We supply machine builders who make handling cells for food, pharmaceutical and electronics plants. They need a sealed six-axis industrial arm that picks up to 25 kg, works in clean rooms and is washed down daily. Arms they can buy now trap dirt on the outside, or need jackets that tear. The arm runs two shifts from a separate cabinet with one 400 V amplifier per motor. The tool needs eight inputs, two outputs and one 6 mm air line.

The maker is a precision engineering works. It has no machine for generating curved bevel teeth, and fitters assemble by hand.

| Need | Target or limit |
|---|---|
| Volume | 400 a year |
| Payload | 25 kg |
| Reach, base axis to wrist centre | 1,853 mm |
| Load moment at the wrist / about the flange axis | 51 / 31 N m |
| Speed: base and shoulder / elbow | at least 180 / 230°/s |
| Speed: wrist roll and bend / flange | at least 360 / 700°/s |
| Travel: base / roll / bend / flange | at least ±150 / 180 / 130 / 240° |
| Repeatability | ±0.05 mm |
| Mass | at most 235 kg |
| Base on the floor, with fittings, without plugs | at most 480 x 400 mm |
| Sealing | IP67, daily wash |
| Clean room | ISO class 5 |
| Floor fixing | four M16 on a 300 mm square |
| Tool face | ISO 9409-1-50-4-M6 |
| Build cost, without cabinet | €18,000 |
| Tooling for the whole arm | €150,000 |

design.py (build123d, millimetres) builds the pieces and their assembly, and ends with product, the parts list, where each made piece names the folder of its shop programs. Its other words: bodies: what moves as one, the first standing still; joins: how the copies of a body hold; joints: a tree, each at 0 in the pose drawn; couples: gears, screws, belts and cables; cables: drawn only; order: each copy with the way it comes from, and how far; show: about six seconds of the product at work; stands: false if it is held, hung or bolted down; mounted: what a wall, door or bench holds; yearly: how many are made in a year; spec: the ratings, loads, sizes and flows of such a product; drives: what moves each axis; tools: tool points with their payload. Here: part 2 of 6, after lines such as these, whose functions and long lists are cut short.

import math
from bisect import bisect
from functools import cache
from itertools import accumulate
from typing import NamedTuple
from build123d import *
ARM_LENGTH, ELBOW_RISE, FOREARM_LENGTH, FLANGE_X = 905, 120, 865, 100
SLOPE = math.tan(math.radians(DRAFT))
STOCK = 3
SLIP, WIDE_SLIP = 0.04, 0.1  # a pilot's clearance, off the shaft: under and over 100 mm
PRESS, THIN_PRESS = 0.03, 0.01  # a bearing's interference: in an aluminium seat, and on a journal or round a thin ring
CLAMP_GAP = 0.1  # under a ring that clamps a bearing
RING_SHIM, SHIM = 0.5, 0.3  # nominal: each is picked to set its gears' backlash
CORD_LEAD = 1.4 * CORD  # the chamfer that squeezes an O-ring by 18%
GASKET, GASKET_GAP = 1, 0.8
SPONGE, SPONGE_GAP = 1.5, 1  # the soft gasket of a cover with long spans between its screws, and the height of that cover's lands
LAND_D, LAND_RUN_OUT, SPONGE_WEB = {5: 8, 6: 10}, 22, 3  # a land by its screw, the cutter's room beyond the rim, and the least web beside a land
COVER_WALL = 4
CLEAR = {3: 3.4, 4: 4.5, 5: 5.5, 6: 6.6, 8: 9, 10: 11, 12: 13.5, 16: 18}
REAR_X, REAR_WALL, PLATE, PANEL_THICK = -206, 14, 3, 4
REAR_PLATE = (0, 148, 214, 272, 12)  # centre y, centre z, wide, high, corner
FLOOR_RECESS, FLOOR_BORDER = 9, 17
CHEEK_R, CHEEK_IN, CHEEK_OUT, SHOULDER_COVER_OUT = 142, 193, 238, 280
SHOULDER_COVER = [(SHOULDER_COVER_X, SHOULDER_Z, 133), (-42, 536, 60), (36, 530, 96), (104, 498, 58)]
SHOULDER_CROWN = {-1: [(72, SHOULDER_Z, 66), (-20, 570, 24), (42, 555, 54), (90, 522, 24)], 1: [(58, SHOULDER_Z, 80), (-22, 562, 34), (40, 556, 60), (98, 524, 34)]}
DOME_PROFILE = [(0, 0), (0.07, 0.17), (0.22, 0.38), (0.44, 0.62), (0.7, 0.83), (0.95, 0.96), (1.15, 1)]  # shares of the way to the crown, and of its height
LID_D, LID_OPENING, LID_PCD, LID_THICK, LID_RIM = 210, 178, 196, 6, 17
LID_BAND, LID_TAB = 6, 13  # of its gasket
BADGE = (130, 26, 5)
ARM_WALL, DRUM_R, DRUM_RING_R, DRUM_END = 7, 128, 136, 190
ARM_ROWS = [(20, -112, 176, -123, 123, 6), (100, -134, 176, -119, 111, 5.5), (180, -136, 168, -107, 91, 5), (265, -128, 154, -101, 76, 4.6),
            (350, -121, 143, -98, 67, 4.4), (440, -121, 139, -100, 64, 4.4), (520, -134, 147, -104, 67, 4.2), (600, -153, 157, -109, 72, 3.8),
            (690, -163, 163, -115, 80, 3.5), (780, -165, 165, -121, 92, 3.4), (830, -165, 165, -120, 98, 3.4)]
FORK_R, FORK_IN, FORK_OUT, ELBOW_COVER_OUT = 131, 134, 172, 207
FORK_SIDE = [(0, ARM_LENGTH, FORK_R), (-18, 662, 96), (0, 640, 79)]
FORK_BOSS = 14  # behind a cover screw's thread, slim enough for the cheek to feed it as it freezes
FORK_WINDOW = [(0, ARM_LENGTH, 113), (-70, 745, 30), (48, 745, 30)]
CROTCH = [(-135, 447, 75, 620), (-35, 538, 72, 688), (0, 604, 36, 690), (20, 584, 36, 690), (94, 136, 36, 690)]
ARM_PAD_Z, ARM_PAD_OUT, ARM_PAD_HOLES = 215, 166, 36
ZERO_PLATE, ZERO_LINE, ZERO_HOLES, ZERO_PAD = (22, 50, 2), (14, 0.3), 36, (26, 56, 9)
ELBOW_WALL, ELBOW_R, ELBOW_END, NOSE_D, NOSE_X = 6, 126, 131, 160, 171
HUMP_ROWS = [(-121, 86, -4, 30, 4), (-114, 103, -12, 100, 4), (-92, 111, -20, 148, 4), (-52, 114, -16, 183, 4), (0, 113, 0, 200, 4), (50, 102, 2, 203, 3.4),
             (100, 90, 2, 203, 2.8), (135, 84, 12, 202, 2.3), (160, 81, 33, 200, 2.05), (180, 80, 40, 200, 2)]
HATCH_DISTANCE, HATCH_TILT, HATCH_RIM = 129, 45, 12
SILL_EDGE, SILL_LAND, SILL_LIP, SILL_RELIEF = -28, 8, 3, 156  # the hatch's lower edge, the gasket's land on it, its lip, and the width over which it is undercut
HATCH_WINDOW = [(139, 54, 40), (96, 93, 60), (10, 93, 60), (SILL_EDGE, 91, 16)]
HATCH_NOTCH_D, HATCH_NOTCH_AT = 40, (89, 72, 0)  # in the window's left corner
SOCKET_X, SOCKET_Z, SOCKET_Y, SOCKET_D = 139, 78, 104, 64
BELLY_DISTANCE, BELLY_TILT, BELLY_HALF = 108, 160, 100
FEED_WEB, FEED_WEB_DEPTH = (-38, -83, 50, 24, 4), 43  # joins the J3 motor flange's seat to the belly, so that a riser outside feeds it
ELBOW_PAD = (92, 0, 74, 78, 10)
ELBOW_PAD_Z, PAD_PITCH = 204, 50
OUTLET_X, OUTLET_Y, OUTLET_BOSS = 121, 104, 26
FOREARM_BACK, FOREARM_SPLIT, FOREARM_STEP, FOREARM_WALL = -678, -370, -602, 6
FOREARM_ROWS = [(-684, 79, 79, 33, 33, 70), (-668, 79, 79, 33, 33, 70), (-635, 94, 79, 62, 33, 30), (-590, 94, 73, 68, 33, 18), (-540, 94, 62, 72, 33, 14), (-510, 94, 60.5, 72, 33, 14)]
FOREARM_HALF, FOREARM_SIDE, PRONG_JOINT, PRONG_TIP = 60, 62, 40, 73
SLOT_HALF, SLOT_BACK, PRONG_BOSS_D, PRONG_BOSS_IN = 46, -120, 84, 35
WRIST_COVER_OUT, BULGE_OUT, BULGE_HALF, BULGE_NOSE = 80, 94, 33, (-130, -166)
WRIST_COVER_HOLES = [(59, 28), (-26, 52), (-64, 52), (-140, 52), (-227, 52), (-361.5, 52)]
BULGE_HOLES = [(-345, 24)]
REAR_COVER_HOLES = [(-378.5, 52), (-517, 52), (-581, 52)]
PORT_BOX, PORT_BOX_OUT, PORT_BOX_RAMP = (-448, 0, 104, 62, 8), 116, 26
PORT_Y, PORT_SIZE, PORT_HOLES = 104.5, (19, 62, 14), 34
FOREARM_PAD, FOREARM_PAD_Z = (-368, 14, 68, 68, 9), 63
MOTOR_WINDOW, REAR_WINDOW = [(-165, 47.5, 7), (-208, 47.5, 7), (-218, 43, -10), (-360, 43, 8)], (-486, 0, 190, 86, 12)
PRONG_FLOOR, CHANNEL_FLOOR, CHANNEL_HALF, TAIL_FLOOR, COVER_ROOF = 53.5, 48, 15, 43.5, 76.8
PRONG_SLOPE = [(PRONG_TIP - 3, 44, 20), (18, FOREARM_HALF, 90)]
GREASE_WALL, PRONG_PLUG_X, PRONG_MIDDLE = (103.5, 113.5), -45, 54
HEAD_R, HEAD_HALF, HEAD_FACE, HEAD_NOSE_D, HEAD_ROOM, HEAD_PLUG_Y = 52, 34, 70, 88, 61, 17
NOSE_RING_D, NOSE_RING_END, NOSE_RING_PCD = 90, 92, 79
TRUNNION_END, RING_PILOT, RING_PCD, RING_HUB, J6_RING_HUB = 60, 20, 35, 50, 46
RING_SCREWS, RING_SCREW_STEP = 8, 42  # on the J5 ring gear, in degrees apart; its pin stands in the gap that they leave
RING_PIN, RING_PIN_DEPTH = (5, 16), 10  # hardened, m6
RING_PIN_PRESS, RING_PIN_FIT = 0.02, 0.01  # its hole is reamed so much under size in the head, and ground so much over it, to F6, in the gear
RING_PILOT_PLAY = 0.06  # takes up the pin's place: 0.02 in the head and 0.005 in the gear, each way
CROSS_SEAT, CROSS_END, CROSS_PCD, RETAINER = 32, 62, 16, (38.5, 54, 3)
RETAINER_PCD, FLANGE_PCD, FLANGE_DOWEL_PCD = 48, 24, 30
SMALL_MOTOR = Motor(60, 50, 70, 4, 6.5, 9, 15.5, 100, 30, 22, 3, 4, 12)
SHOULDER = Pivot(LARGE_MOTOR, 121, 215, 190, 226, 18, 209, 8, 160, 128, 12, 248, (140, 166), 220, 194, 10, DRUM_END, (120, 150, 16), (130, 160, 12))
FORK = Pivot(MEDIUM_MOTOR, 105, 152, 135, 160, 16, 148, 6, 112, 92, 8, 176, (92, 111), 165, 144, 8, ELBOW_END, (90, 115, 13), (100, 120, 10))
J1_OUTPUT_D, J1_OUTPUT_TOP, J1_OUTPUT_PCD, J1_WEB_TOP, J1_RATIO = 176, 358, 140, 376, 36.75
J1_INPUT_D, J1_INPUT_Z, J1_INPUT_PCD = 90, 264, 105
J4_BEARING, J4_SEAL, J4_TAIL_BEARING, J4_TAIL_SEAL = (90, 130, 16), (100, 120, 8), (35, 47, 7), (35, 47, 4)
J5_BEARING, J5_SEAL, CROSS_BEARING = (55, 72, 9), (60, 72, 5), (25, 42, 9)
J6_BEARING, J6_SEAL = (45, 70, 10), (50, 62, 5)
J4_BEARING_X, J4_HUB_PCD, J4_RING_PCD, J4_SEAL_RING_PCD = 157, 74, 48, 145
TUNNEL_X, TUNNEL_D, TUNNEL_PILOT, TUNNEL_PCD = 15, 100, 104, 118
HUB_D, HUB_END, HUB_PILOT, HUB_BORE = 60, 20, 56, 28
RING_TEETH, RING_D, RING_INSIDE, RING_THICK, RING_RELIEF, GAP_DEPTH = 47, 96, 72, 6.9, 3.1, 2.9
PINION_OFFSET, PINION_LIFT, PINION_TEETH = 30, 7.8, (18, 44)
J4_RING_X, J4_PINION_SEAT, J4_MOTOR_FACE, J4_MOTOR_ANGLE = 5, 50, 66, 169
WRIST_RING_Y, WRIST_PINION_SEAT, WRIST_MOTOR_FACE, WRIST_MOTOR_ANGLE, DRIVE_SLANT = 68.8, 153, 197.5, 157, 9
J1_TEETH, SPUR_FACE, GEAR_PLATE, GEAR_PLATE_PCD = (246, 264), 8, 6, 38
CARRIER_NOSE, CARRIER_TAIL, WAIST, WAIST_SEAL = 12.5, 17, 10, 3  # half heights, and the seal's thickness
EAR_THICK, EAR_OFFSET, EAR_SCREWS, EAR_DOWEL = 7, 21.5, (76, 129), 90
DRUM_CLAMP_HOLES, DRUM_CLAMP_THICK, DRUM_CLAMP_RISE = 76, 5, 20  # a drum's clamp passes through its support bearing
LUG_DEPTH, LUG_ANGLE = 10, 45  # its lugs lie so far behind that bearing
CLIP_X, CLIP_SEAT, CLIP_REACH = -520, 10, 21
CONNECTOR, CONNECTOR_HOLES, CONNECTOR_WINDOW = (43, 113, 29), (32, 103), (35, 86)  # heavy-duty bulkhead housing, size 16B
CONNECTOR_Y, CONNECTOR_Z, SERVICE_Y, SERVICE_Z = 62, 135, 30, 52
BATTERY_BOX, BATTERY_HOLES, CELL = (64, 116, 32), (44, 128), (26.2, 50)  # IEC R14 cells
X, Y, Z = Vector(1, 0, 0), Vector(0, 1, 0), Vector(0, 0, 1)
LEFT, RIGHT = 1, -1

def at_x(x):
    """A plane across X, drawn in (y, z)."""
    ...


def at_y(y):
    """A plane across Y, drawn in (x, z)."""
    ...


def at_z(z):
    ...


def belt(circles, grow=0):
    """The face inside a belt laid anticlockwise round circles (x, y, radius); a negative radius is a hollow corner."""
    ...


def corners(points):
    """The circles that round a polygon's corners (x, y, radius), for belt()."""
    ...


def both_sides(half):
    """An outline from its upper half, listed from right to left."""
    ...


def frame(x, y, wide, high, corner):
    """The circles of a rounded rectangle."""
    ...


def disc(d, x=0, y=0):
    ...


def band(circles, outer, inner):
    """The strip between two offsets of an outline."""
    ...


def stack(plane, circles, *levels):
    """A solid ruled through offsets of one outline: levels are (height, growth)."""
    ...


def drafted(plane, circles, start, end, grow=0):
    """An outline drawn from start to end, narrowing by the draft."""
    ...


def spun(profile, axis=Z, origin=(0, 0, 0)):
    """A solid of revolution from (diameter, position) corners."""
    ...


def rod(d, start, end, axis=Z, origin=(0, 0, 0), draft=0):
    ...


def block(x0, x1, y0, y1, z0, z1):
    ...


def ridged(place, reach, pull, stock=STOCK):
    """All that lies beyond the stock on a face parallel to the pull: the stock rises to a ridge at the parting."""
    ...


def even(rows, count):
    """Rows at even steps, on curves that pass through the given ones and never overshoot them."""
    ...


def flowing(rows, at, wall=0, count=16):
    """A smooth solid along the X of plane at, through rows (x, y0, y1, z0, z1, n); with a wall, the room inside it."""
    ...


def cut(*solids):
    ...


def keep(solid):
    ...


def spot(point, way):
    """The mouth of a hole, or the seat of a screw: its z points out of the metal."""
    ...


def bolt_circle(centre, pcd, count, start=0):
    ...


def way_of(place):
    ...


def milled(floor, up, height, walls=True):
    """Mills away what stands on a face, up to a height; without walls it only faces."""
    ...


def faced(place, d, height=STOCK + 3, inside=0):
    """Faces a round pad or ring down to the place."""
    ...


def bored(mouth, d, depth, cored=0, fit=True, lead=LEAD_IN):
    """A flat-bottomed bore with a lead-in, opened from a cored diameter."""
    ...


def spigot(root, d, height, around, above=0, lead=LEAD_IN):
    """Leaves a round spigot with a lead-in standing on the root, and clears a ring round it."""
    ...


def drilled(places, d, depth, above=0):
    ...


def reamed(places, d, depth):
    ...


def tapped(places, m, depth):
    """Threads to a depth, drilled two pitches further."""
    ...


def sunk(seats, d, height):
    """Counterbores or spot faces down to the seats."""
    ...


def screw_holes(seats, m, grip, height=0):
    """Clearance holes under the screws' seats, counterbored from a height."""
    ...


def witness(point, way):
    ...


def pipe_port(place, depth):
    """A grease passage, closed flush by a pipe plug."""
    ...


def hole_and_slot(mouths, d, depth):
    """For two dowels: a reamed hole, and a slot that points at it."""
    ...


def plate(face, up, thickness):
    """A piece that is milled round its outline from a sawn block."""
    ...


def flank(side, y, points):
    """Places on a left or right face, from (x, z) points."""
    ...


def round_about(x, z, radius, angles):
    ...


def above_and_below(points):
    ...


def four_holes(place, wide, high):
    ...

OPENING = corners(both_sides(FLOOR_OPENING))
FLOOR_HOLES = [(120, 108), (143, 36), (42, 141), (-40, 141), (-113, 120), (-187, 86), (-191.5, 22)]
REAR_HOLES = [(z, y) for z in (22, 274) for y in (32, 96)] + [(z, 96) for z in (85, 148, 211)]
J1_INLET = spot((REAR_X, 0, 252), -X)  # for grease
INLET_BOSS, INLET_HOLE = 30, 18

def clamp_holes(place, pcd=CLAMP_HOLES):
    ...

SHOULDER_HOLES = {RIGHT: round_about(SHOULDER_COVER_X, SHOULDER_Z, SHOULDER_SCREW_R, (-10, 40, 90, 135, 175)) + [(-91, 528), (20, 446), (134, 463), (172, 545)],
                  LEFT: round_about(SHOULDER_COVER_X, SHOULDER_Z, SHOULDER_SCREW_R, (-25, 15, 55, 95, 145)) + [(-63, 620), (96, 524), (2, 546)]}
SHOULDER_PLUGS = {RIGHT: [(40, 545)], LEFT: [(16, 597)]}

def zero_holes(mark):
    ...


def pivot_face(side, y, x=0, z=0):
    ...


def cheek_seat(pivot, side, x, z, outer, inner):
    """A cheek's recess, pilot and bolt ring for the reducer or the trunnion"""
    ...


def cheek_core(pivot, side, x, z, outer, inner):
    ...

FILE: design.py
# ---------------------------------------------------------------- Upper arm

ALONG_ARM = Plane((0, 0, 0), x_dir=Z, z_dir=X)
FORK_HOLES = {RIGHT: round_about(0, ARM_LENGTH, 121, (25, 90, 155)) + [(-118, 815), (105, 815), (-104, 665), (74, 665)],
              LEFT: round_about(0, ARM_LENGTH, 90, (45, 135, 225, 315)) + [(x, z) for x in (18, -46) for z in (686, 622)]}
FORK_PLUGS = {RIGHT: [], LEFT: [(0, 967)]}
ARM_PAD = spot((0, ARM_PAD_OUT, ARM_PAD_Z), Y)
ARM_PAD_SCREWS = bolt_circle(ARM_PAD, ARM_PAD_HOLES, 2)


def plate_holes(pivot):
    return bolt_circle(pivot_face(RIGHT, pivot.plate[0]), pivot.plate_pcd, 12, 15)


def bearing_place(pivot):
    """Where a support bearing's inner side lies, behind its seal."""
    return pivot.drum_end - pivot.seal[2] - 2 - pivot.bearing[2]


def clamp_seat(pivot):
    """Where the harness is gripped in a drum."""
    return pivot_face(LEFT, bearing_place(pivot) - LUG_DEPTH) * Rot(0, 0, -LUG_ANGLE)


def drum_core(pivot, inside, ring):
    """The room in a drum, between the motor flange's seat and the support bearing's"""
    end, seat, bearing = pivot.drum_end, pivot.plate[0], bearing_place(pivot)
    passage, plate, race = pivot.motor.square * 1.35, pivot.plate_d - 2 * STOCK, pivot.bearing[1] - 2 * STOCK
    back, boss = seat - 2 * pivot.plate_screw - 5, pivot.seal[1] + 20
    hollow = [(ring, -back), (ring, 9 - end), (inside, 9 - end)] if ring < inside else [(inside, -back + 6)]
    return spun([(0, -end - 9), (plate, -end - 9), (plate, -seat - STOCK), (passage, -seat - STOCK), (passage, -back), *hollow, (inside, end - 11), (boss, end - 11), (boss, bearing - 6),
                 (race - 6, bearing - 6), (race - 6, bearing + STOCK), (race, bearing + STOCK), (race, end + 9), (0, end + 9)], Y)


def clamp_lugs(pivot):
    """Two lugs that hang from the support bearing's boss"""
    outline = [(DRUM_CLAMP_HOLES / 2, 0, 7), (pivot.seal[1] / 2 - 1, 0, 9)]
    return [clamp_seat(pivot) * Rot(0, 0, angle) * stack(at_z, outline, (-12, 0), (LUG_DEPTH - 4, 0)) for angle in (0, 180)]


def drum_seats(pivot, d):
    """Both ends of a drum: motor flange and seal on the right; bearing, seal and cable clamp on the left"""
    end = pivot.drum_end
    faced(pivot_face(RIGHT, end), d + 16, STOCK + 4, inside=pivot.plate_d - 30)
    bored(pivot_face(RIGHT, end), pivot.plate_d, end - pivot.plate[0], cored=pivot.motor.square * 1.35 - 24, lead=1)
    tapped(plate_holes(pivot), pivot.plate_screw, 2 * pivot.plate_screw - 1)
    faced(pivot_face(LEFT, end), d + 16, STOCK + 4, inside=pivot.bearing[1] - 30)
    bored(pivot_face(LEFT, end), pivot.seal[1], pivot.seal[2], cored=pivot.bearing[1] - 30, lead=1)
    bored(pivot_face(LEFT, end - pivot.seal[2]), pivot.bearing[1] - PRESS, pivot.bearing[2] + 2, cored=pivot.bearing[1] - 36)
    faced(clamp_seat(pivot), DRUM_CLAMP_HOLES + 24, LUG_DEPTH - 3, inside=DRUM_CLAMP_HOLES - 22)
    tapped(clamp_holes(clamp_seat(pivot), DRUM_CLAMP_HOLES), 5, 14)


def arm_trunk(wall=0):
    return flowing([(z, -left, -right, back, front, n) for z, right, left, back, front, n in ARM_ROWS], ALONG_ARM, wall)


def fork_gap(grow=0):
    """The vee between the prongs, which runs out as a scoop down the front."""
    wires = []
    for x, point, radius, shoulder in CROTCH:
        half = FORK_IN + abs(x) * SLOPE
        vee = corners([(0, point, radius), (half, shoulder, 110), (half, 1100, 20), (-half, 1100, 20), (-half, shoulder, 110)])
        wires.append((at_x(x - grow * (x > 0) + grow / 2 * (x < 0)) * belt(vee, grow)).outer_wire())
    lead = wires[-1].moved(Pos(40, 0, 0))
    return Solid.make_loft(wires + [lead], ruled=True)


def fork_lobe(side, wall=0):
    return stack(at_y, FORK_SIDE, *[(side * y, grow - wall) for y, grow in ((70, -42), (112, -10), (FORK_IN - 2, 0), (FORK_OUT + 8, 0))])


@cache
def arm_skin():
    end, ring, drum = DRUM_END + 8, 2 * DRUM_RING_R, 2 * DRUM_R
    with BuildPart() as skin:
        add(arm_trunk())
        add([fork_lobe(side).cut(ridged(pivot_face(side, FORK_OUT, 0, ARM_LENGTH), FORK_R + 2, X)) for side in (LEFT, RIGHT)])
        cut(fork_gap())
        barrel = spun([(0, -end), (ring, -end), (ring, -142), (drum, -126), (drum, end), (0, end)], Y)
        add(barrel.cut(*[ridged(pivot_face(side, DRUM_END), DRUM_RING_R + 2, X) for side in (LEFT, RIGHT)]))
        boss = stack(at_y, corners([(0, ARM_PAD_Z + 17, 60), (-34, ARM_PAD_Z + 15, 12), (-34, ARM_PAD_Z - 15, 12), (0, ARM_PAD_Z - 17, 60), (34, ARM_PAD_Z - 15, 12), (34, ARM_PAD_Z + 15, 12)]),
                     (ARM_PAD_OUT - 9, 3), (ARM_PAD_OUT + 6, 0))
        add(boss.cut(ridged(ARM_PAD, 40, X)))
    return skin.part


@cache
def arm_room():
    """The hollow of the drum, the trunk and both prongs, with its openings"""
    with BuildPart() as room:
        add(arm_trunk(ARM_WALL))
        add([fork_lobe(side, ARM_WALL) for side in (LEFT, RIGHT)])
        cut(fork_gap(ARM_WALL + 0.5), rod(2 * DRUM_R, -110, -200, Y), rod(200, 148, 200, Y))
        cut(block(-200, 200, FORK_OUT - 10, 300, 480, 1100), block(-200, 200, 9 - FORK_OUT, -300, 480, 1100))
        add(stack(at_y, FORK_WINDOW, (FORK_OUT - 14, 0), (FORK_OUT + 10, 0)))
        cut(rod(180, -FORK_IN, -FORK_OUT, Y, (0, 0, ARM_LENGTH)), rod(172, FORK_IN, FORK.seat + STOCK, Y, (0, 0, ARM_LENGTH)), ARM_PAD * block(-30, 30, -12, 12, -15, 0))
        cut(*[place * rod(20, FORK_IN - FORK_OUT, 12) for place in flank(LEFT, FORK_OUT, FORK_HOLES[LEFT][:4])])
        cut(*[place * rod(FORK_BOSS, -18, 0) for place in flank(LEFT, FORK_OUT, FORK_HOLES[LEFT][4:]) + flank(RIGHT, FORK_OUT, FORK_HOLES[RIGHT])])
        add([cheek_core(FORK, side, 0, ARM_LENGTH, FORK_OUT, FORK_IN) for side in (LEFT, RIGHT)])
        add(drum_core(SHOULDER, 2 * (DRUM_R - ARM_WALL - 1), 999))
        cut(*clamp_lugs(SHOULDER))
    return room.part


def make_upper_arm():
    with BuildPart() as arm:
        add(arm_skin())
        cut(arm_room())
        drum_seats(SHOULDER, 2 * DRUM_RING_R)
        for side in (LEFT, RIGHT):
            milled(at_y(side * FORK_OUT) * belt(FORK_SIDE, 12), Y * side, STOCK + 4, walls=False)
            cheek_seat(FORK, side, 0, ARM_LENGTH, FORK_OUT, FORK_IN)
            tapped(flank(side, FORK_OUT, FORK_HOLES[side]), 6, 11.5)
        milled(ARM_PAD * belt(frame(0, 0, 84, 44, 14)), Y, STOCK + 2, walls=False)
        tapped(ARM_PAD_SCREWS, 6, 9.5)
        witness((FORK_R, FORK_IN + 6, ARM_LENGTH), X)
        witness((DRUM_R, DRUM_END - 6, 0), X)
    return arm.part


# ---------------------------------------------------------------- Elbow housing

ALONG_ELBOW = Plane((0, 0, 0), x_dir=X, z_dir=Y)
HATCH = Rot(0, -HATCH_TILT, 0) * Pos(0, 0, HATCH_DISTANCE)
HATCH_OPENING = corners(both_sides(HATCH_WINDOW))
HATCH_HOLES = [(146, 26), (112, 87), (52, 102), (-8, 100)]
HATCH_SCREWS = [HATCH * Pos(u, v, 0) for u, v in above_and_below(HATCH_HOLES)]
BELLY = Rot(0, BELLY_TILT, 0) * Pos(0, 0, BELLY_DISTANCE)
SOCKET_SEAT = spot((SOCKET_X, SOCKET_Y, SOCKET_Z), Y)
SOCKET_SCREWS = bolt_circle(SOCKET_SEAT, 52, 4, 45)
J4_OUTLET = spot((OUTLET_X, -OUTLET_Y, ELBOW_RISE), -Y)
ELBOW_PAD_HOLES = bolt_circle(spot((ELBOW_PAD[0], 0, ELBOW_PAD_Z), Z), PAD_PITCH * math.sqrt(2), 4, 45)


def on_j4(x, way=X):
    return spot((x, 0, ELBOW_RISE), way)


SEAL_RING_HOLES = bolt_circle(on_j4(NOSE_X), J4_SEAL_RING_PCD, 8, 22.5)
TUNNEL_HOLES = [spot((TUNNEL_X, y, z), -X) for y, z in round_about(0, ELBOW_RISE, TUNNEL_PCD / 2, (0, 55, 125, 180))]


@cache
def hump(wall=0):
    return flowing([(x, -top, -low, -w, w, n) for x, w, low, top, n in HUMP_ROWS[bool(wall):]], ALONG_ELBOW, wall)


def belly(grow=0):
    """The flat under the drum, which clears the fork's crotch."""
    return BELLY * stack(at_z, frame(0, 0, 260, 2 * BELLY_HALF, 14), (-grow, grow), (30, 14 + grow))


@cache
def elbow_skin():
    with BuildPart() as skin:
        add(hump())
        cut(ridged(HATCH, 116, Y))
        end, drum = ELBOW_END + STOCK, 2 * ELBOW_R
        add(spun([(0, -end), (drum - 3, -end), (drum + 3, 0), (drum - 3, end), (0, end)], Y))
        add(rod(SOCKET_D + 6, 40, SOCKET_Y + STOCK, Y, (SOCKET_X, 0, SOCKET_Z), draft=2))
        add(J4_OUTLET * rod(OUTLET_BOSS + 2, -30, STOCK, draft=2))
        cut(ridged(on_j4(NOSE_X), 112, Y))
        x, _, long, wide, corner = ELBOW_PAD
        pad = corners([(x + long / 2 + 1, 0, 60), (x + long / 2, wide / 2, corner), (x - long / 2, wide / 2, corner), (x - long / 2 - 1, 0, 60), (x - long / 2, -wide / 2, corner), (x + long / 2, -wide / 2, corner)])
        add(stack(at_z, pad, (ELBOW_PAD_Z - 14, 1), (ELBOW_PAD_Z + 6, 0)).cut(ridged(spot((x, 0, ELBOW_PAD_Z), Z), 44, Y)))
    return skin.part


@cache
def elbow_room():
    """The motor room, the tunnel round the J4 hub, and their openings"""
    with BuildPart() as room:
        add(hump(ELBOW_WALL))
        cut(HATCH * block(-300, 300, -200, 200, -HATCH_RIM, 100), block(J4_BEARING_X - 4, 300, -200, 200, -100, 300))
        cut(rod(190, -66, -200, Y), rod(150, 96, 200, Y))
        x, y, z = (J4_SHANK * Pos(J4_MOTOR_AT) * level(J4_MOTOR_FACE - SMALL_MOTOR.stator - SMALL_MOTOR.brake - SMALL_MOTOR.encoder)).position
        add(stack(at_y, [(x - back, z, encoder_d(SMALL_MOTOR) / 2 + 2) for back in (0, 30)], (y - 2, 0), (-60, 0)))  # the J4 encoder's way in
        add(drum_core(FORK, 2 * (ELBOW_R - ELBOW_WALL - 1), 184))
        add(HATCH * stack(at_z, HATCH_OPENING, (-HATCH_RIM - 10, 0), (10, 0)))
        lip = (HATCH * Pos(SILL_EDGE, 0, -SILL_LIP)).position
        add(Pos(lip) * block(0, HATCH_RIM, -SILL_RELIEF / 2, SILL_RELIEF / 2, -HATCH_RIM - 4, 2))  # the J4 motor's way behind the sill
        add(HATCH * rod(HATCH_NOTCH_D, -HATCH_RIM - 10, 10, origin=HATCH_NOTCH_AT))  # the J4 gear lid's way past the rim
        add(rod(36, 50, SOCKET_Y + 8, Y, (SOCKET_X, 0, SOCKET_Z)))
        cut(*[place * rod(13, -15, 0) for place in HATCH_SCREWS[-2:]], *clamp_lugs(FORK), J4_OUTLET * rod(16, TUNNEL_D / 2 - OUTLET_Y, 0))
        cut(belly(ELBOW_WALL + 1), block(ELBOW_PAD[0] - 33, ELBOW_PAD[0] + 33, -33, 33, ELBOW_PAD_Z - 14, 300))
        cut(BELLY * stack(at_z, frame(*FEED_WEB), (-FEED_WEB_DEPTH, 0), (0, 0)))
        mouth, seat = TUNNEL_X - STOCK, J4_BEARING_X + STOCK
        cut(spun([(0, mouth), (130, mouth), (130, TUNNEL_X + 13), (TUNNEL_D + 12, TUNNEL_X + 18), (TUNNEL_D + 12, 130), (132, 140), (132, seat), (0, seat)], X, (0, 0, ELBOW_RISE)))
        race = J4_BEARING[1] - 2 * STOCK
        add(spun([(0, mouth - 1), (TUNNEL_D - 2, mouth - 1), (TUNNEL_D, 136), (116, 144), (116, seat), (race, seat), (race, NOSE_X + 9), (0, NOSE_X + 9)], X, (0, 0, ELBOW_RISE)))
    return room.part


def make_elbow_housing():
    with BuildPart() as elbow:
        add(elbow_skin())
        cut(belly(), elbow_room())
        drum_seats(FORK, 2 * ELBOW_R)
        # Nose: crossed roller bearing and seal ring
        faced(on_j4(NOSE_X), NOSE_D + 76, STOCK + 4, inside=J4_BEARING[1] - 30)
        bored(on_j4(NOSE_X), J4_BEARING[1] + SLIP, NOSE_X - J4_BEARING_X, cored=90, lead=CORD_LEAD)
        tapped(SEAL_RING_HOLES, 5, 11)
        faced(J4_OUTLET, OUTLET_BOSS + 4, STOCK + 1)
        tapped([J4_OUTLET], 8, 13)
        drilled([J4_OUTLET], 5, OUTLET_Y - TUNNEL_D / 2 + 2)
        witness((ELBOW_R - 1.3, ELBOW_END - 6, 0), X)
        # Rear hatch and the J4 carrier's seat
        milled(HATCH * band(HATCH_OPENING, 38, -14), way_of(HATCH), STOCK + 4, walls=False)
        tapped(HATCH_SCREWS, 5, 8.5)
        faced(on_j4(TUNNEL_X, -X), 132, STOCK + 1, inside=80)
        bored(on_j4(TUNNEL_X, -X), TUNNEL_PILOT, 6, lead=0)
        tapped(TUNNEL_HOLES, 5, 10.5)
        # Tool socket and equipment pad
        faced(SOCKET_SEAT, SOCKET_D + 3, STOCK + 1)
        tapped(SOCKET_SCREWS, 4, 9)
        x, y, long, wide, corner = ELBOW_PAD
        milled(at_z(ELBOW_PAD_Z) * belt(frame(x, y, long + 16, wide + 16, corner + 4)), Z, STOCK + 3, walls=False)
        tapped(ELBOW_PAD_HOLES, 6, 9)
    return elbow.part


# ---------------------------------------------------------------- Forearm, right prong and wrist head
# The right prong and both wrist drives are drawn as if on the left, and turned half a turn about the forearm's axis.

PRONG_SIDE = corners([(PRONG_TIP, 0, 120), *both_sides([*PRONG_SLOPE, (FOREARM_SPLIT + 0.5, FOREARM_HALF, 9)])])
PINION_Y, BEARING_SHOULDER = WRIST_RING_Y - PINION_LIFT, PRONG_BOSS_IN + J5_SEAL[2] + 0.5
SLANT = Rot(0, DRIVE_SLANT, 0)  # a wrist drive rises toward its motor
EAR_HOLES = [(-along, way * EAR_OFFSET - PINION_OFFSET) for along in EAR_SCREWS for way in (1, -1)]
EAR_DOWELS = [(-EAR_DOWEL, way * EAR_OFFSET - PINION_OFFSET) for way in (1, -1)]
WINDOW = corners(both_sides(MOTOR_WINDOW))
PRONG_PLUGS = [spot((PRONG_PLUG_X, PRONG_MIDDLE, way * FOREARM_HALF), Z * way) for way in (-1, 1)]  # both lie underneath
SLOPE_FOOT, SLOPE_TOP = [Vector(x, PRONG_MIDDLE, z) for x, z, _ in PRONG_SLOPE]
J5_OUTLET = spot((SLOPE_FOOT + SLOPE_TOP) / 2, (SLOPE_FOOT - SLOPE_TOP).cross(Y).normalized())  # grease and air leave on top, across the ring gear from the inlet
CLIP = spot((CLIP_X, CLIP_SEAT, CLIP_REACH), Y)
PRONG_BOLTS = above_and_below([(-133, 41), (-153, 41)])
PRONG_RIM_BOLTS = above_and_below([(-262, 49), (-326, 49)])
PRONG_DOWELS = [(-148, 25), (-294, -50)]
PRONG_SEATS, PRONG_RIM_SEATS = flank(LEFT, PRONG_JOINT + 16, PRONG_BOLTS), flank(LEFT, PRONG_JOINT + 17, PRONG_RIM_BOLTS)
HALF_TURN = Rot(180, 0, 0)
FOREARM_HUB = spot((FOREARM_BACK, 0, 0), -X)
HUB_PLACES = [a for k in range(4) for a in (90 * k + 15, 90 * k + 75)]
FOREARM_HUB_HOLES = [spot((FOREARM_BACK, y, z), -X) for y, z in round_about(0, 0, J4_HUB_PCD / 2, HUB_PLACES)]
FOREARM_PAD_HOLES = bolt_circle(spot((*FOREARM_PAD[:2], FOREARM_PAD_Z), Z), PAD_PITCH * math.sqrt(2), 4, 45)


def forearm_section(x, wide, high, top, side, corner, wall=0):
    """Flat top and bottom, bevelled shoulders, and flanks that lean in from the parting."""
    lean = wide - side * 1.5 * SLOPE
    half = [(lean, side, corner), (top, high, corner), (-top, high, corner), (-lean, side, corner)]
    points = [(wide, 0, 20), *half, (-wide, 0, 20), *[(y, -z, r) for y, z, r in reversed(half)]]
    return (at_x(x) * belt(corners(points), -wall)).outer_wire()


def forearm_tube(wall=0):
    rows = FOREARM_ROWS + [(FOREARM_SPLIT + 8, *FOREARM_ROWS[-1][1:])]
    return Solid.make_loft([forearm_section(*row, wall) for row in even(rows, 18)])


def cornered(wall_x, side_y, side):
    """All that lies ahead of a step and outside a face, less their stock."""
    return ridged(spot((wall_x, 0, 0), X), 84, Z) & ridged(spot((-300, side_y, 0), Y * side), 84, Z)

@cache
def forearm_skin():
    with BuildPart() as skin:
        add(forearm_tube())
        add(stack(at_y, PRONG_SIDE, (-PRONG_JOINT - 8, 0), (FOREARM_SIDE + 8, 0)))
        cut(cornered(FOREARM_STEP, FOREARM_SIDE, LEFT), cornered(FOREARM_SPLIT, -PRONG_JOINT, RIGHT), cornered(SLOT_BACK, SLOT_HALF, RIGHT), ridged(FOREARM_HUB, 84, Z))
        add(rod(PRONG_BOSS_D + 2 * STOCK, PRONG_BOSS_IN - 6, SLOT_HALF, Y).cut(ridged(spot((0, PRONG_BOSS_IN, 0), -Y), 48, Z)))
        add(drafted(at_z, frame(*FOREARM_PAD), FOREARM_HALF - 2, FOREARM_PAD_Z + STOCK))
    return skin.part


@cache
def forearm_room():
    """The room for the wrist motors and cables, with its windows"""
    inner, rim = FOREARM_HALF - FOREARM_WALL, FOREARM_SIDE - 12
    with BuildPart() as room:
        add(forearm_tube(FOREARM_WALL))
        keep(block(FOREARM_BACK + 16, FOREARM_SPLIT - FOREARM_WALL, -200, 200, -100, 100))
        cut(block(FOREARM_STEP - FOREARM_WALL, 0, rim, 200, -100, 100))
        add(stack(at_x, frame(rim / 2 - 13, 0, rim + 26, 2 * inner, 8), (FOREARM_SPLIT - 20, -0.3), (-178, -0.3)))
        add(stack(at_x, frame(4, 0, 60, 2 * inner - 2, 8), (-181, 0), (SLOT_BACK - 8, 0)))
        add(stack(at_y, WINDOW, (-PRONG_JOINT - 9, 0), (FOREARM_SIDE + 9, 0)))
        add(stack(at_y, frame(*REAR_WINDOW), (rim - 8, 0), (FOREARM_SIDE + 9, 0)))
        add(rod(HUB_PILOT - 12, FOREARM_BACK - 9, FOREARM_BACK + 20, X))
        x, y, long, wide, _ = FOREARM_PAD
        cut(block(x - long / 2, x + long / 2, y - wide / 2, y + wide / 2, FOREARM_PAD_Z - 13, 100))
        cut(stack(at_y, [(CLIP_X, CLIP_REACH, 7), (CLIP_X, FOREARM_HALF + 5, 8)], (CLIP_SEAT - 14, 0), (CLIP_SEAT + STOCK, 0)))
    return room.part


def prong_face(inner):
    """The side of a prong that looks at the head: its boss, with the seats of seal and bearing."""
    slot = belt(frame(SLOT_BACK + 120, 0, 240, 170, 12))
    milled(at_y(SLOT_HALF) * Face(slot.outer_wire(), [disc(PRONG_BOSS_D).outer_wire()]), -Y, SLOT_HALF - inner)
    boss = spot((0, PRONG_BOSS_IN, 0), -Y)
    faced(boss, PRONG_BOSS_D + 12, STOCK + 3)
    deep = BEARING_SHOULDER + J5_BEARING[2] + SHIM - PRONG_BOSS_IN
    bored(boss, J5_BEARING[1] - THIN_PRESS, deep)
    bored(boss * Pos(0, 0, -deep), J5_BEARING[1] - 5, 5, fit=False, lead=0)


def along_shank(y, start, end, half, corner=6.2):
    """A floor under or over a wrist pinion, between two distances from the ring's axis."""
    return SLANT * (at_y(y) * belt(frame(-(start + end) / 2, -PINION_OFFSET, end - start, 2 * half, corner)))


def prong_pockets(plug):
    """The outer side of a prong: the grease room round the ring gear, and the seat of the pinion's carrier"""
    milled(at_y(PRONG_FLOOR) * disc(RING_D + 4), Y, FOREARM_SIDE - PRONG_FLOOR)
    milled(along_shank(CHANNEL_FLOOR, PINION_TEETH[0] - 4, WRIST_PINION_SEAT, CHANNEL_HALF), Y, FOREARM_SIDE - CHANNEL_FLOOR)
    milled(along_shank(TAIL_FLOOR, WRIST_PINION_SEAT - 15, WRIST_PINION_SEAT + 24, CARRIER_TAIL + 1), Y, FOREARM_SIDE - TAIL_FLOOR)
    tapped([SLANT * place for place in flank(LEFT, FOREARM_SIDE, EAR_HOLES)], 5, 10.5)
    reamed([SLANT * place for place in flank(LEFT, FOREARM_SIDE, EAR_DOWELS)], 5, 8)
    tapped(flank(LEFT, FOREARM_SIDE, above_and_below(WRIST_COVER_HOLES)), 4, 8.5)
    pipe_port(plug, FOREARM_HALF - 20)


def make_forearm():
    with BuildPart() as forearm:
        add(forearm_skin())
        cut(forearm_room())
        # Left side, for two covers
        milled(at_y(FOREARM_SIDE) * belt(frame(FOREARM_STEP + 350, 0, 700, 190, 12)), Y, BULGE_OUT - FOREARM_SIDE + 1)
        prong_pockets(PRONG_PLUGS[0])
        pipe_port(J5_OUTLET, 25)
        tapped(flank(LEFT, FOREARM_SIDE, above_and_below(REAR_COVER_HOLES)), 4, 8.5)
        sunk([CLIP], 18, STOCK + 1)
        tapped([CLIP], 5, 10)
        witness((0, PRONG_MIDDLE, FOREARM_HALF), Z)
        witness((FOREARM_BACK + 6, -FOREARM_ROWS[0][1], 0), -Y)
        # Right side, for the prong
        milled(at_y(-PRONG_JOINT) * belt(frame(FOREARM_SPLIT + 138, 0, 276, 170, 12)), -Y, BULGE_OUT - PRONG_JOINT + 1)
        prong_face(-PRONG_JOINT)
        tapped([HALF_TURN * place for place in flank(LEFT, PRONG_JOINT, PRONG_BOLTS)], 6, 11)
        tapped([HALF_TURN * place for place in flank(LEFT, PRONG_JOINT, PRONG_RIM_BOLTS)], 5, 10)
        reamed([HALF_TURN * place for place in flank(LEFT, PRONG_JOINT, PRONG_DOWELS)], 6, 9)
        # Rear face, for the J4 hub
        faced(FOREARM_HUB, NOSE_D + 24, STOCK + 4)
        bored(FOREARM_HUB, HUB_PILOT, 5, cored=HUB_PILOT - 12)
        tapped(FOREARM_HUB_HOLES, 6, 12.5)
        x, y, long, wide, _ = FOREARM_PAD
        milled(at_y(y - wide / 2 - 1) * belt(frame(x, FOREARM_PAD_Z + 12, long + 26, 24, 11)), Y, FOREARM_SIDE - y + wide / 2)
        tapped(FOREARM_PAD_HOLES, 5, 8)
    return forearm.part


def make_right_prong():
    with BuildPart() as prong:
        plate(at_y(PRONG_BOSS_IN) * belt(PRONG_SIDE), Y, FOREARM_SIDE - PRONG_BOSS_IN)
        milled(at_y(PRONG_JOINT) * belt(frame(FOREARM_SPLIT + 130, 0, 300, 170, 12)), -Y, PRONG_JOINT - PRONG_BOSS_IN, walls=False)
        prong_face(PRONG_BOSS_IN)
        milled(at_y(PRONG_JOINT - 1) * belt(WINDOW), Y, FOREARM_SIDE - PRONG_JOINT + 1)
        prong_pockets(PRONG_PLUGS[1])
        screw_holes(PRONG_SEATS, 6, 16, 6)
        screw_holes(PRONG_RIM_SEATS, 5, 17, 5)
        hole_and_slot([place * Rot(180, 0, 0) for place in flank(LEFT, PRONG_JOINT, PRONG_DOWELS)], 6, 9)
    return prong.part


HEAD_FRONT = spot((HEAD_FACE, 0, 0), X)
NOSE_RING_HOLES = bolt_circle(HEAD_FRONT, NOSE_RING_PCD, 8, 22.5)
JOURNAL_END = CROSS_SEAT + 2 * CROSS_BEARING[2]
HEAD_PLUG = spot((0, HEAD_PLUG_Y, HEAD_R - 4), Z)


def ring_holes(face):
    return [face * Rot(0, 0, 180 + RING_SCREW_STEP * (k - (RING_SCREWS - 1) / 2)) * Pos(RING_PCD / 2, 0, 0) for k in range(RING_SCREWS)]


def ring_dowel(face):
    return face * Pos(RING_PCD / 2, 0, 0)


def retainer_holes(face):
    return bolt_circle(face, RETAINER_PCD, 6)


@cache
def head_skin():
    stub = J5_SEAL[0] + 2 * STOCK
    with BuildPart() as skin:
        add(spun([(0, -JOURNAL_END - 9), (stub - 4, -JOURNAL_END - 9), (stub, -44), (2 * HEAD_R - 6, -42), (2 * HEAD_R, -38), (2 * HEAD_R, 38), (2 * HEAD_R - 6, 42), (stub, 44),
                  (stub - 4, TRUNNION_END + 10), (0, TRUNNION_END + 10)], Y))
        add(spun([(0, 10), (HEAD_NOSE_D - 10, 10), (HEAD_NOSE_D, 44), (HEAD_NOSE_D, HEAD_FACE + 6), (0, HEAD_FACE + 6)], X))
        cut(ridged(HEAD_FRONT, 48, Z), ridged(pivot_face(LEFT, TRUNNION_END + 4), 36, Z), ridged(pivot_face(RIGHT, JOURNAL_END), 36, Z))
    return skin.part


def head_room():
    return spun([(0, -25), (HEAD_ROOM - 12, -25), (HEAD_ROOM - 2 * STOCK, -22), (HEAD_ROOM - 2 * STOCK, HEAD_FACE + 9), (0, HEAD_FACE + 9)], X)


def make_wrist_head():
    with BuildPart() as head:
        add(head_skin())
        cut(head_room())
        faced(HEAD_FRONT, HEAD_NOSE_D + 16, STOCK + 3)
        bored(HEAD_FRONT, J6_BEARING[1], J6_BEARING[2] - 2, cored=HEAD_ROOM - 2 * STOCK)
        bored(HEAD_FRONT * Pos(0, 0, 2 - J6_BEARING[2]), HEAD_ROOM, HEAD_FACE + 18, fit=False, lead=0)
        tapped(NOSE_RING_HOLES, 4, 9)
        left, right = pivot_face(LEFT, TRUNNION_END), pivot_face(RIGHT, JOURNAL_END - CLAMP_GAP)
        for side, end in ((LEFT, TRUNNION_END + 4), (RIGHT, JOURNAL_END - CLAMP_GAP)):
            faced(pivot_face(side, end), J5_SEAL[0] + 16, STOCK + 3)
            spigot(pivot_face(side, HEAD_HALF), J5_BEARING[0] + THIN_PRESS, JOURNAL_END - CLAMP_GAP - HEAD_HALF, PRONG_BOSS_D + 4, above=end - JOURNAL_END + 1)
        # Left trunnion: the J5 ring gear
        spigot(pivot_face(LEFT, JOURNAL_END - CLAMP_GAP), RING_HUB, TRUNNION_END - JOURNAL_END + CLAMP_GAP, RING_HUB + 28, above=5)
        spigot(left, RING_PILOT - RING_PILOT_PLAY, 4, RING_HUB + 12)
        tapped(ring_holes(left), 6, 17.5)
        reamed([ring_dowel(left)], RING_PIN[0] - RING_PIN_PRESS, RING_PIN_DEPTH + 1)
        # Right trunnion: the cross shaft's bearings and their retainer
        bored(right, CROSS_BEARING[1], JOURNAL_END - CLAMP_GAP - CROSS_SEAT, lead=0.3)
        bored(pivot_face(RIGHT, CROSS_SEAT), RETAINER[0], 10, fit=False, lead=0)
        tapped(retainer_holes(right), 3, 8)
        sunk([HEAD_PLUG], 16, 6)
        tapped([HEAD_PLUG], 8, 13)
        drilled([HEAD_PLUG], 5, 26)
        witness((0, HEAD_HALF - 3, HEAD_R), Z)
    return head.part


# ---------------------------------------------------------------- Covers and gaskets

COVER_SCREW, POST_SCREW, COVER_THREAD, COVER_BOSS = 20, 35, 10, 18
SHOULDER_JOINT, FORK_JOINT, WRIST_JOINT = CHEEK_OUT + GASKET_GAP, FORK_OUT + GASKET_GAP, FOREARM_SIDE + GASKET_GAP
SHOULDER_RIM_SEATS = {RIGHT: flank(RIGHT, CHEEK_OUT + COVER_SCREW - COVER_THREAD, SHOULDER_HOLES[RIGHT]), LEFT: flank(LEFT, CHEEK_OUT + COVER_SCREW - COVER_THREAD, SHOULDER_HOLES[LEFT][:-2])}
SHOULDER_POST_SEATS = flank(LEFT, CHEEK_OUT + POST_SCREW - COVER_THREAD, SHOULDER_HOLES[LEFT][-2:])
SHOULDER_PLUG_SEATS = {side: flank(side, SHOULDER_COVER_OUT - 4, SHOULDER_PLUGS[side]) for side in (LEFT, RIGHT)}
FORK_SEATS = {side: flank(side, FORK_OUT + length - COVER_THREAD, FORK_HOLES[side]) for side, length in ((RIGHT, COVER_SCREW), (LEFT, POST_SCREW))}
FORK_PLUG_SEATS = {side: flank(side, ELBOW_COVER_OUT - 4, FORK_PLUGS[side]) for side in (LEFT, RIGHT)}
HATCH_SEATS = [Pos(u, v, 5) for u, v in above_and_below(HATCH_HOLES)]
WRIST_COVER_SEATS = flank(LEFT, FOREARM_SIDE + 9, above_and_below(WRIST_COVER_HOLES))
BULGE_SEATS = flank(LEFT, BULGE_OUT, above_and_below(BULGE_HOLES))
REAR_COVER_SEATS = flank(LEFT, FOREARM_SIDE + 9, above_and_below(REAR_COVER_HOLES))
REAR_COVER = frame((FOREARM_STEP + FOREARM_SPLIT) / 2 + 0.25, 0, FOREARM_SPLIT - FOREARM_STEP - 1.5, 2 * FOREARM_HALF, 9)
PORT_FACE = spot((PORT_BOX[0] + PORT_BOX[2] / 2, PORT_Y, 0), X)
PORT_SCREWS = bolt_circle(PORT_FACE, PORT_HOLES, 2, 90)


def level_edges(part, y):
    return [edge for edge in part.edges() if all(abs((edge @ t).Y - y) < 0.01 for t in (0, 0.5, 1))]


def domed(side, levels, radii):
    """A cover ruled through levels (y, outline, growth), blended at the upper ones."""
    with BuildPart() as dome:
        loft([at_y(side * y) * belt(circles, grow) for y, circles, grow in levels], ruled=True)
        for (y, _, _), radius in zip(reversed(levels), radii):
            fillet(level_edges(dome.part, side * y), radius)
    return dome.part


def bosses(side, joint, holes, d, outline):
    """Bosses that rise from a cover's joint to its roof; one that stands near the rim is tied to it."""
    rim, solids = belt(outline).outer_wire(), []
    for x, z in holes:
        gap, near, _ = rim.distance_to_with_closest_points(Vector(x, z))
        if gap < 1.5 * d:
            solids.append(stack(at_y, [(x, z, d / 2), (near.X, near.Y, d / 2)], (side * (joint - STOCK - 2), 0), (side * (joint + 50), 2)))
        else:
            solids.append(spot((x, side * joint, z), Y * side) * rod(d, -STOCK - 2, 50, draft=-2))
    return solids


def shell(skin, room):
    add(skin)
    cut(room)


def joint_face(side, joint, circles):
    milled(at_y(side * joint) * belt(circles, 8), -Y * side, STOCK + 1, walls=False)


def face_with_lands(plane, up, outline, holes, m):
    """The joint face for a sponge gasket. A land round each screw stands on the housing, takes the preload and sets the squeeze"""
    milled(plane * outline, up, STOCK, walls=False)
    floor = Face(outline.outer_wire(), [disc(LAND_D[m], x, y).outer_wire() for x, y in holes])
    milled(Pos(-up * SPONGE_GAP) * (plane * floor), up, SPONGE_GAP)


def plug_holes(seats):
    if seats:
        sunk(seats, 16, 5)
        tapped(seats, 8, 12)


def shoulder_dome(side, rim, top):
    """A skirt, and a dome that rounds over from the cover's outline to its flat crown."""
    skirt = SHOULDER_JOINT + 4
    with BuildPart() as dome:
        add(stack(at_y, SHOULDER_COVER, (side * (SHOULDER_JOINT - STOCK - bool(rim)), -rim), (side * skirt, -rim - 0.3)))
        loft([at_y(side * (skirt + rise * (top - skirt))) * belt([[a + (b - a) * share for a, b in zip(*pair)] for pair in zip(SHOULDER_COVER, SHOULDER_CROWN[side])], -(rim + 0.3) * (1 - min(share, 1)) ** 2)
              for share, rise in DOME_PROFILE])
    return dome.part


@cache
def shoulder_casting(side):
    with BuildPart() as room:
        add(shoulder_dome(side, 16, SHOULDER_COVER_OUT - COVER_WALL - 1))
        cut(*bosses(side, SHOULDER_JOINT, SHOULDER_HOLES[side], COVER_BOSS, SHOULDER_COVER), *[seat * rod(20, -8, 8, draft=-4) for seat in SHOULDER_PLUG_SEATS[side]])
    return shoulder_dome(side, 0, SHOULDER_COVER_OUT), room.part


def shoulder_cover(side):
    with BuildPart() as cover:
        shell(*shoulder_casting(side))
        if side == LEFT:
            face_with_lands(at_y(CHEEK_OUT), -Y, belt(SHOULDER_COVER, LAND_RUN_OUT), SHOULDER_HOLES[side], 6)
            screw_holes(SHOULDER_RIM_SEATS[side], 6, COVER_SCREW - COVER_THREAD, 20)
            screw_holes(SHOULDER_POST_SEATS, 6, POST_SCREW - COVER_THREAD, 18)
        else:
            joint_face(side, SHOULDER_JOINT, SHOULDER_COVER)
            screw_holes(SHOULDER_RIM_SEATS[side], 6, COVER_SCREW - COVER_THREAD - GASKET_GAP, 20)
        plug_holes(SHOULDER_PLUG_SEATS[side])
    return cover.part


def make_left_shoulder_cover():
    return shoulder_cover(LEFT)


def make_right_shoulder_cover():
    return shoulder_cover(RIGHT)


@cache
def fork_casting(side):
    joint, top = FORK_JOINT, ELBOW_COVER_OUT
    with BuildPart() as room:
        add(domed(side, [(joint - STOCK - 1, FORK_SIDE, -12), (joint + 15, FORK_SIDE, -13), (top - COVER_WALL, FORK_SIDE, -25)], (8, 6)))
        cut(*bosses(side, joint, FORK_HOLES[side], COVER_BOSS, FORK_SIDE), *[seat * rod(20, -8, 8, draft=-4) for seat in FORK_PLUG_SEATS[side]])
    return domed(side, [(joint - STOCK, FORK_SIDE, -0.5), (joint + 9, FORK_SIDE, -1), (top, FORK_SIDE, -22)], (14, 14)), room.part


def fork_cover(side):
    with BuildPart() as cover:
        shell(*fork_casting(side))
        face_with_lands(at_y(side * FORK_OUT), -Y * side, belt(FORK_SIDE, LAND_RUN_OUT), FORK_HOLES[side], 6)
        seat = abs(FORK_SEATS[side][0].position.Y)
        screw_holes(FORK_SEATS[side], 6, seat - FORK_OUT, ELBOW_COVER_OUT - seat + 1)
        plug_holes(FORK_PLUG_SEATS[side])
    return cover.part


def make_left_fork_cover():
    return fork_cover(LEFT)


def make_right_fork_cover():
    return fork_cover(RIGHT)


@cache
def hatch_casting():
    """The back of the elbow's hump, drawn on its joint."""
    with BuildPart() as room:
        add(HATCH.inverse() * hump(COVER_WALL + 0.5))
        keep(stack(at_z, HATCH_OPENING, (-STOCK - 1, 0), (60, -3)))
        keep(HATCH.inverse() * block(HUMP_ROWS[1][0] + COVER_WALL, 200, -200, 200, -100, 300))
        cut(*[seat * rod(COVER_BOSS, -10, 20, draft=-2) for seat in HATCH_SEATS[:4]])  # bosses behind the upper screws' pockets
    with BuildPart() as skin:
        add(HATCH.inverse() * hump())
        keep(block(-200, 300, -200, 200, GASKET_GAP - STOCK + 1, 100))
    return skin.part, room.part


def make_hatch_cover():
    with BuildPart() as cover:
        shell(*hatch_casting())
        face_with_lands(at_z(0), -Z, belt(HATCH_OPENING, 38), above_and_below(HATCH_HOLES), 5)
        for seat in HATCH_SEATS:
            u, v, w = seat.position
            _, near, _ = belt(HATCH_OPENING, 30).outer_wire().distance_to_with_closest_points(Vector(u, v))
            milled(at_z(w) * belt([(u, v, 5.4), (near.X, near.Y, 5.4)]), Z, 27)
        screw_holes(HATCH_SEATS, 5, 5)
    return cover.part


def bulge(back, foot, crest, wall=0):
    """The bevelled swelling over the wrist motors, from its back to the foot and the crest of its front; a front that slopes is round."""
    def outline(front, half, short):
        first, upper, lower, last = frame((back + front) / 2, 0, front - back - short, 2 * half, 9)
        return [first, upper, lower, last] if foot == crest else [(front - short / 2 - half, 0, half), upper, lower]

    return domed(LEFT, [(WRIST_COVER_OUT - 4 - wall / 2, outline(foot, FOREARM_HALF - 2.2 - 1.3 * wall, 3), 0), (BULGE_OUT - wall, outline(crest, BULGE_HALF - wall / 2, 4.5), 0)], (3,))


@cache
def wrist_casting():
    """A cross wall shuts the ring gear's grease room off from the motors."""
    joint, back = WRIST_JOINT, FOREARM_SPLIT + 0.5
    with BuildPart() as room:
        add(stack(at_y, PRONG_SIDE, (joint - STOCK - 1, -6.4), (WRIST_COVER_OUT - COVER_WALL - 0.4, -6.9)))
        add(bulge(back + 6, BULGE_NOSE[0] + 4, BULGE_NOSE[1], COVER_WALL))
        cut(*bosses(LEFT, joint, above_and_below(WRIST_COVER_HOLES), 12, PRONG_SIDE), *[seat * rod(10, -11.5, 0, draft=-4) for seat in BULGE_SEATS])
        cut(SLANT * block(-GREASE_WALL[0], -GREASE_WALL[1], joint - STOCK - 2, BULGE_OUT, -100, 100))
    with BuildPart() as skin:
        add(domed(LEFT, [(joint - STOCK, PRONG_SIDE, 0), (WRIST_COVER_OUT, PRONG_SIDE, -0.6)], (5,)))
        add(bulge(back, BULGE_NOSE[0] + 13, BULGE_NOSE[1]))
    return skin.part, room.part


def make_wrist_cover():
    notch = 2 * PINION_Y - CHANNEL_FLOOR
    with BuildPart() as cover:
        shell(*wrist_casting())
        joint_face(LEFT, WRIST_JOINT, PRONG_SIDE)
        milled(at_y(COVER_ROOF) * disc(RING_D + 4), -Y, STOCK)
        milled(along_shank(notch, GREASE_WALL[0] - 8, GREASE_WALL[1] + 8, CHANNEL_HALF), -Y, notch - WRIST_JOINT)
        screw_holes(WRIST_COVER_SEATS, 4, 9 - GASKET_GAP, 14)
        tapped(BULGE_SEATS, 4, 7.2)
    return cover.part


@cache
def rear_casting():
    joint, back, front = WRIST_JOINT, FOREARM_STEP + 1, FOREARM_SPLIT - 0.5
    x, z, long, high, corner = PORT_BOX
    with BuildPart() as room:
        add(stack(at_y, REAR_COVER, (joint - STOCK - 1, -6.4), (WRIST_COVER_OUT - 3.6, -6.9)))
        add(bulge(back + 6, front - 6, front - 6, COVER_WALL))
        add(domed(LEFT, [(BULGE_OUT - 8, frame(x - 4, z, long - 18, high - 9, 5), 0), (PORT_BOX_OUT - COVER_WALL, frame(x - 4 + PORT_BOX_RAMP / 2, z, long - 18 - PORT_BOX_RAMP, high - 9, 5), -0.5)], ()))
        cut(*bosses(LEFT, joint, above_and_below(REAR_COVER_HOLES), 12, REAR_COVER))
    with BuildPart() as skin:
        add(domed(LEFT, [(joint - STOCK, REAR_COVER, 0), (WRIST_COVER_OUT, REAR_COVER, -0.6)], (5,)))
        add(bulge(back, front, front))
        foot, top = [frame(x + 1 + ramp / 2, z, long + 2 - ramp, high, corner) for ramp in (-4, PORT_BOX_RAMP)]
        add(domed(LEFT, [(BULGE_OUT - 4, foot, 0.5), (PORT_BOX_OUT, top, 0)], (2,)))
    return skin.part, room.part


def make_rear_cover():
    with BuildPart() as cover:
        shell(*rear_casting())
        joint_face(LEFT, WRIST_JOINT, REAR_COVER)
        screw_holes(REAR_COVER_SEATS, 4, 9 - GASKET_GAP, 14)
        milled(PORT_FACE * belt(frame(6, 0, 32, 90, 7)), X, STOCK + 1, walls=False)
        drilled([PORT_FACE], 11, 15)
        tapped(PORT_SCREWS, 4, 8.5)
    return cover.part


def make_port_block():
    """The air outlet on the forearm."""
    high, wide, thick = PORT_SIZE
    top = Pos(0, 0, thick)
    with BuildPart() as port:
        plate(belt(frame(0, 0, high, wide, 4)), Z, thick)
        screw_holes(bolt_circle(Pos(0, 0, thick - 5), PORT_HOLES, 2, 90), 4, thick - 5, 5)
        tapped([top], 5, thick + 2)
    return port.part


def sheet(face, thickness, holes=()):
    """A flat piece with round holes (x, y, diameter)."""
    with BuildPart() as flat:
        extrude(face, thickness, dir=Z)
        cut(*[rod(d, 0, thickness, origin=(x, y, 0)) for x, y, d in holes])
    return flat.part


def sized(points, d):
    return [(x, y, d) for x, y in points]


def plan_of(places):
    return [(place.position.X, place.position.Y) for place in places]


def gasket_outline(circles, width, holes, m, edge=-0.6, strips=()):
    """A band with a tab to each screw"""
    rim, tab = belt(circles, edge), 1.4 * m
    with BuildSketch() as outline:
        add(band(circles, edge, -width))
        for x, y in holes:
            near = rim.outer_wire().distance_to_with_closest_points(Vector(x, y))[1]
            add(belt([(x, y, tab), (near.X, near.Y, tab)]) & rim)
        for strip in strips:
            add(strip & rim)
    return outline.sketch.face()


def gasket(circles, width, holes, m, strips=()):
    return sheet(gasket_outline(circles, width, holes, m, strips=strips), GASKET, sized(holes, CLEAR[m]))


def sponge_gasket(circles, width, holes, m):
    """It is laid over its cover's lands, and is notched where one stands close to the rim"""
    face, land = gasket_outline(circles, width, holes, m), LAND_D[m] / 2
    with BuildSketch() as outline:
        add(face)
        for x, y in holes:
            gap, near, _ = face.outer_wire().distance_to_with_closest_points(Vector(x, y))
            add(belt([(x, y, land), (near.X, near.Y, land)]) if gap < land + SPONGE_WEB else disc(LAND_D[m], x, y), mode=Mode.SUBTRACT)
    return sheet(outline.sketch.face(), SPONGE)


def make_left_shoulder_gasket():
    return sponge_gasket(SHOULDER_COVER, 16, SHOULDER_HOLES[LEFT], 6)


def make_right_shoulder_gasket():
    return gasket(SHOULDER_COVER, 16, SHOULDER_HOLES[RIGHT], 6)


def make_left_fork_gasket():
    return sponge_gasket(FORK_SIDE, 12, FORK_HOLES[LEFT], 6)


def make_right_fork_gasket():
    return sponge_gasket(FORK_SIDE, 12, FORK_HOLES[RIGHT], 6)


def make_hatch_gasket():
    """Trimmed along the sill, so that it ends with the housing's back"""
    holes = above_and_below(HATCH_HOLES)
    with BuildSketch() as outline:
        add(band(HATCH_OPENING, 13, 0))
        add([disc(LAND_D[5] + 2 * SPONGE_WEB + 0.5, u, v) for u, v in holes])
    with BuildPart() as flat:
        add(sheet(outline.sketch.face(), SPONGE, sized(holes, LAND_D[5])))
        keep(block(SILL_EDGE - SILL_LAND, 200, -200, 200, 0, SPONGE))
    return flat.part


def make_wrist_gasket():
    """Two strips run along the cross wall, up to the carrier's seals."""
    start, end = GREASE_WALL
    strips = [Rot(0, 0, -DRIVE_SLANT) * belt(frame(-(start + end) / 2, way * (CHANNEL_HALF + 50) - PINION_OFFSET, end - start, 100, 1)) for way in (1, -1)]
    return gasket(PRONG_SIDE, 7, above_and_below(WRIST_COVER_HOLES), 4, strips=strips)


def make_rear_gasket():
    return gasket(REAR_COVER, 7, above_and_below(REAR_COVER_HOLES), 4)


LID_HOLES = sized(plan_of(bolt_circle(Pos(), LID_PCD, 6, 30)), CLEAR[5])


def make_turret_lid():
    return sheet(disc(LID_D), LID_THICK, LID_HOLES)


def make_lid_gasket():
    """Narrow, so that the lid squeezes it between the screws too"""
    with BuildSketch() as outline:
        Circle(LID_D / 2)
        Circle(LID_D / 2 - LID_BAND, mode=Mode.SUBTRACT)
        add([disc(LID_TAB, x, y) for x, y, _ in LID_HOLES])
    return sheet(outline.sketch.face(), GASKET, LID_HOLES)


def make_bottom_plate():
    return sheet(belt(OPENING, FLOOR_BORDER - 0.5), PANEL_THICK, sized(above_and_below(FLOOR_HOLES), CLEAR[5]))


def make_bottom_gasket():
    return sheet(band(OPENING, FLOOR_BORDER - 0.5, 0), GASKET, sized(above_and_below(FLOOR_HOLES), CLEAR[5]))


# The connector plate is drawn as seen from behind the robot: x to its right, y up, z outward.
REAR_PLATE_HOLES = [(y, z, CLEAR[5]) for z, y in above_and_below(REAR_HOLES)] + [(0, J1_INLET.position.Z, INLET_HOLE)]
CONNECTOR_PLACES = [Pos(side * CONNECTOR_Y, CONNECTOR_Z, PANEL_THICK) for side in (LEFT, RIGHT)]
BATTERY_PLACE, AIR_PLACE, EARTH_PLACE = Pos(0, CONNECTOR_Z, PANEL_THICK), Pos(-SERVICE_Y, SERVICE_Z, PANEL_THICK), Pos(SERVICE_Y, SERVICE_Z, PANEL_THICK)
BATTERY_LEAD = BATTERY_PLACE * Pos(0, -44, 0)
CONNECTOR_SCREWS = [hole for place in CONNECTOR_PLACES for hole in four_holes(place, *CONNECTOR_HOLES)]
BATTERY_SCREWS = four_holes(BATTERY_PLACE, *BATTERY_HOLES)


def connector_blank():
    windows = [belt(frame(x, y, *CONNECTOR_WINDOW, 2)).outer_wire() for x, y in plan_of(CONNECTOR_PLACES)]
    services = [(*plan_of([place])[0], d) for place, d in ((AIR_PLACE, 12.2), (EARTH_PLACE, CLEAR[6]), (BATTERY_LEAD, 10))]
    return sheet(Face(belt(frame(*REAR_PLATE)).outer_wire(), windows), PANEL_THICK, REAR_PLATE_HOLES + services)


def make_connector_plate():
    with BuildPart() as panel:
        add(connector_blank())
        tapped(CONNECTOR_SCREWS + BATTERY_SCREWS, 4, PANEL_THICK + 2)
    return panel.part


def make_connector_gasket():
    with BuildSketch() as outline:
        add(Face(belt(frame(*REAR_PLATE)).outer_wire(), [belt(frame(0, 150, 174, 230, 10)).outer_wire()]))
        add(belt([(0, J1_INLET.position.Z + rise, INLET_BOSS / 2) for rise in (0, 15)]))
    return sheet(outline.sketch.face(), GASKET, REAR_PLATE_HOLES)


def make_badge():
    long, wide, thick = BADGE
    with BuildPart() as badge:
        extrude(belt(frame(0, 0, wide, long, 8)), thick, dir=Z)
    return badge.part


def make_zero_mark():
    """The plate with the line that J2 is mastered by."""
    wide, long, thick = ZERO_PLATE
    with BuildPart() as mark:
        add(sheet(belt(frame(0, 0, wide, long, 8)), thick, sized(plan_of(zero_holes(Pos())), CLEAR[4])))
        cut(block(-wide / 2, ZERO_LINE[0] - wide / 2, -0.1, 0.1, thick - ZERO_LINE[1], thick))
    return mark.part


# ---------------------------------------------------------------- J1 drive
# Round pieces are drawn on Z, at their distance along the joint.


def level(z, way=Z):
    return spot((0, 0, z), way)


CENTRE_GEAR_SEATS = bolt_circle(level(J1_TEETH[0] + 7, -Z), J1_INPUT_PCD, 6)
TUBE_TOP, TUBE_BORE = J1_WEB_TOP + 6, 56


def tip_d(module, teeth):
    return module * (teeth + 2)
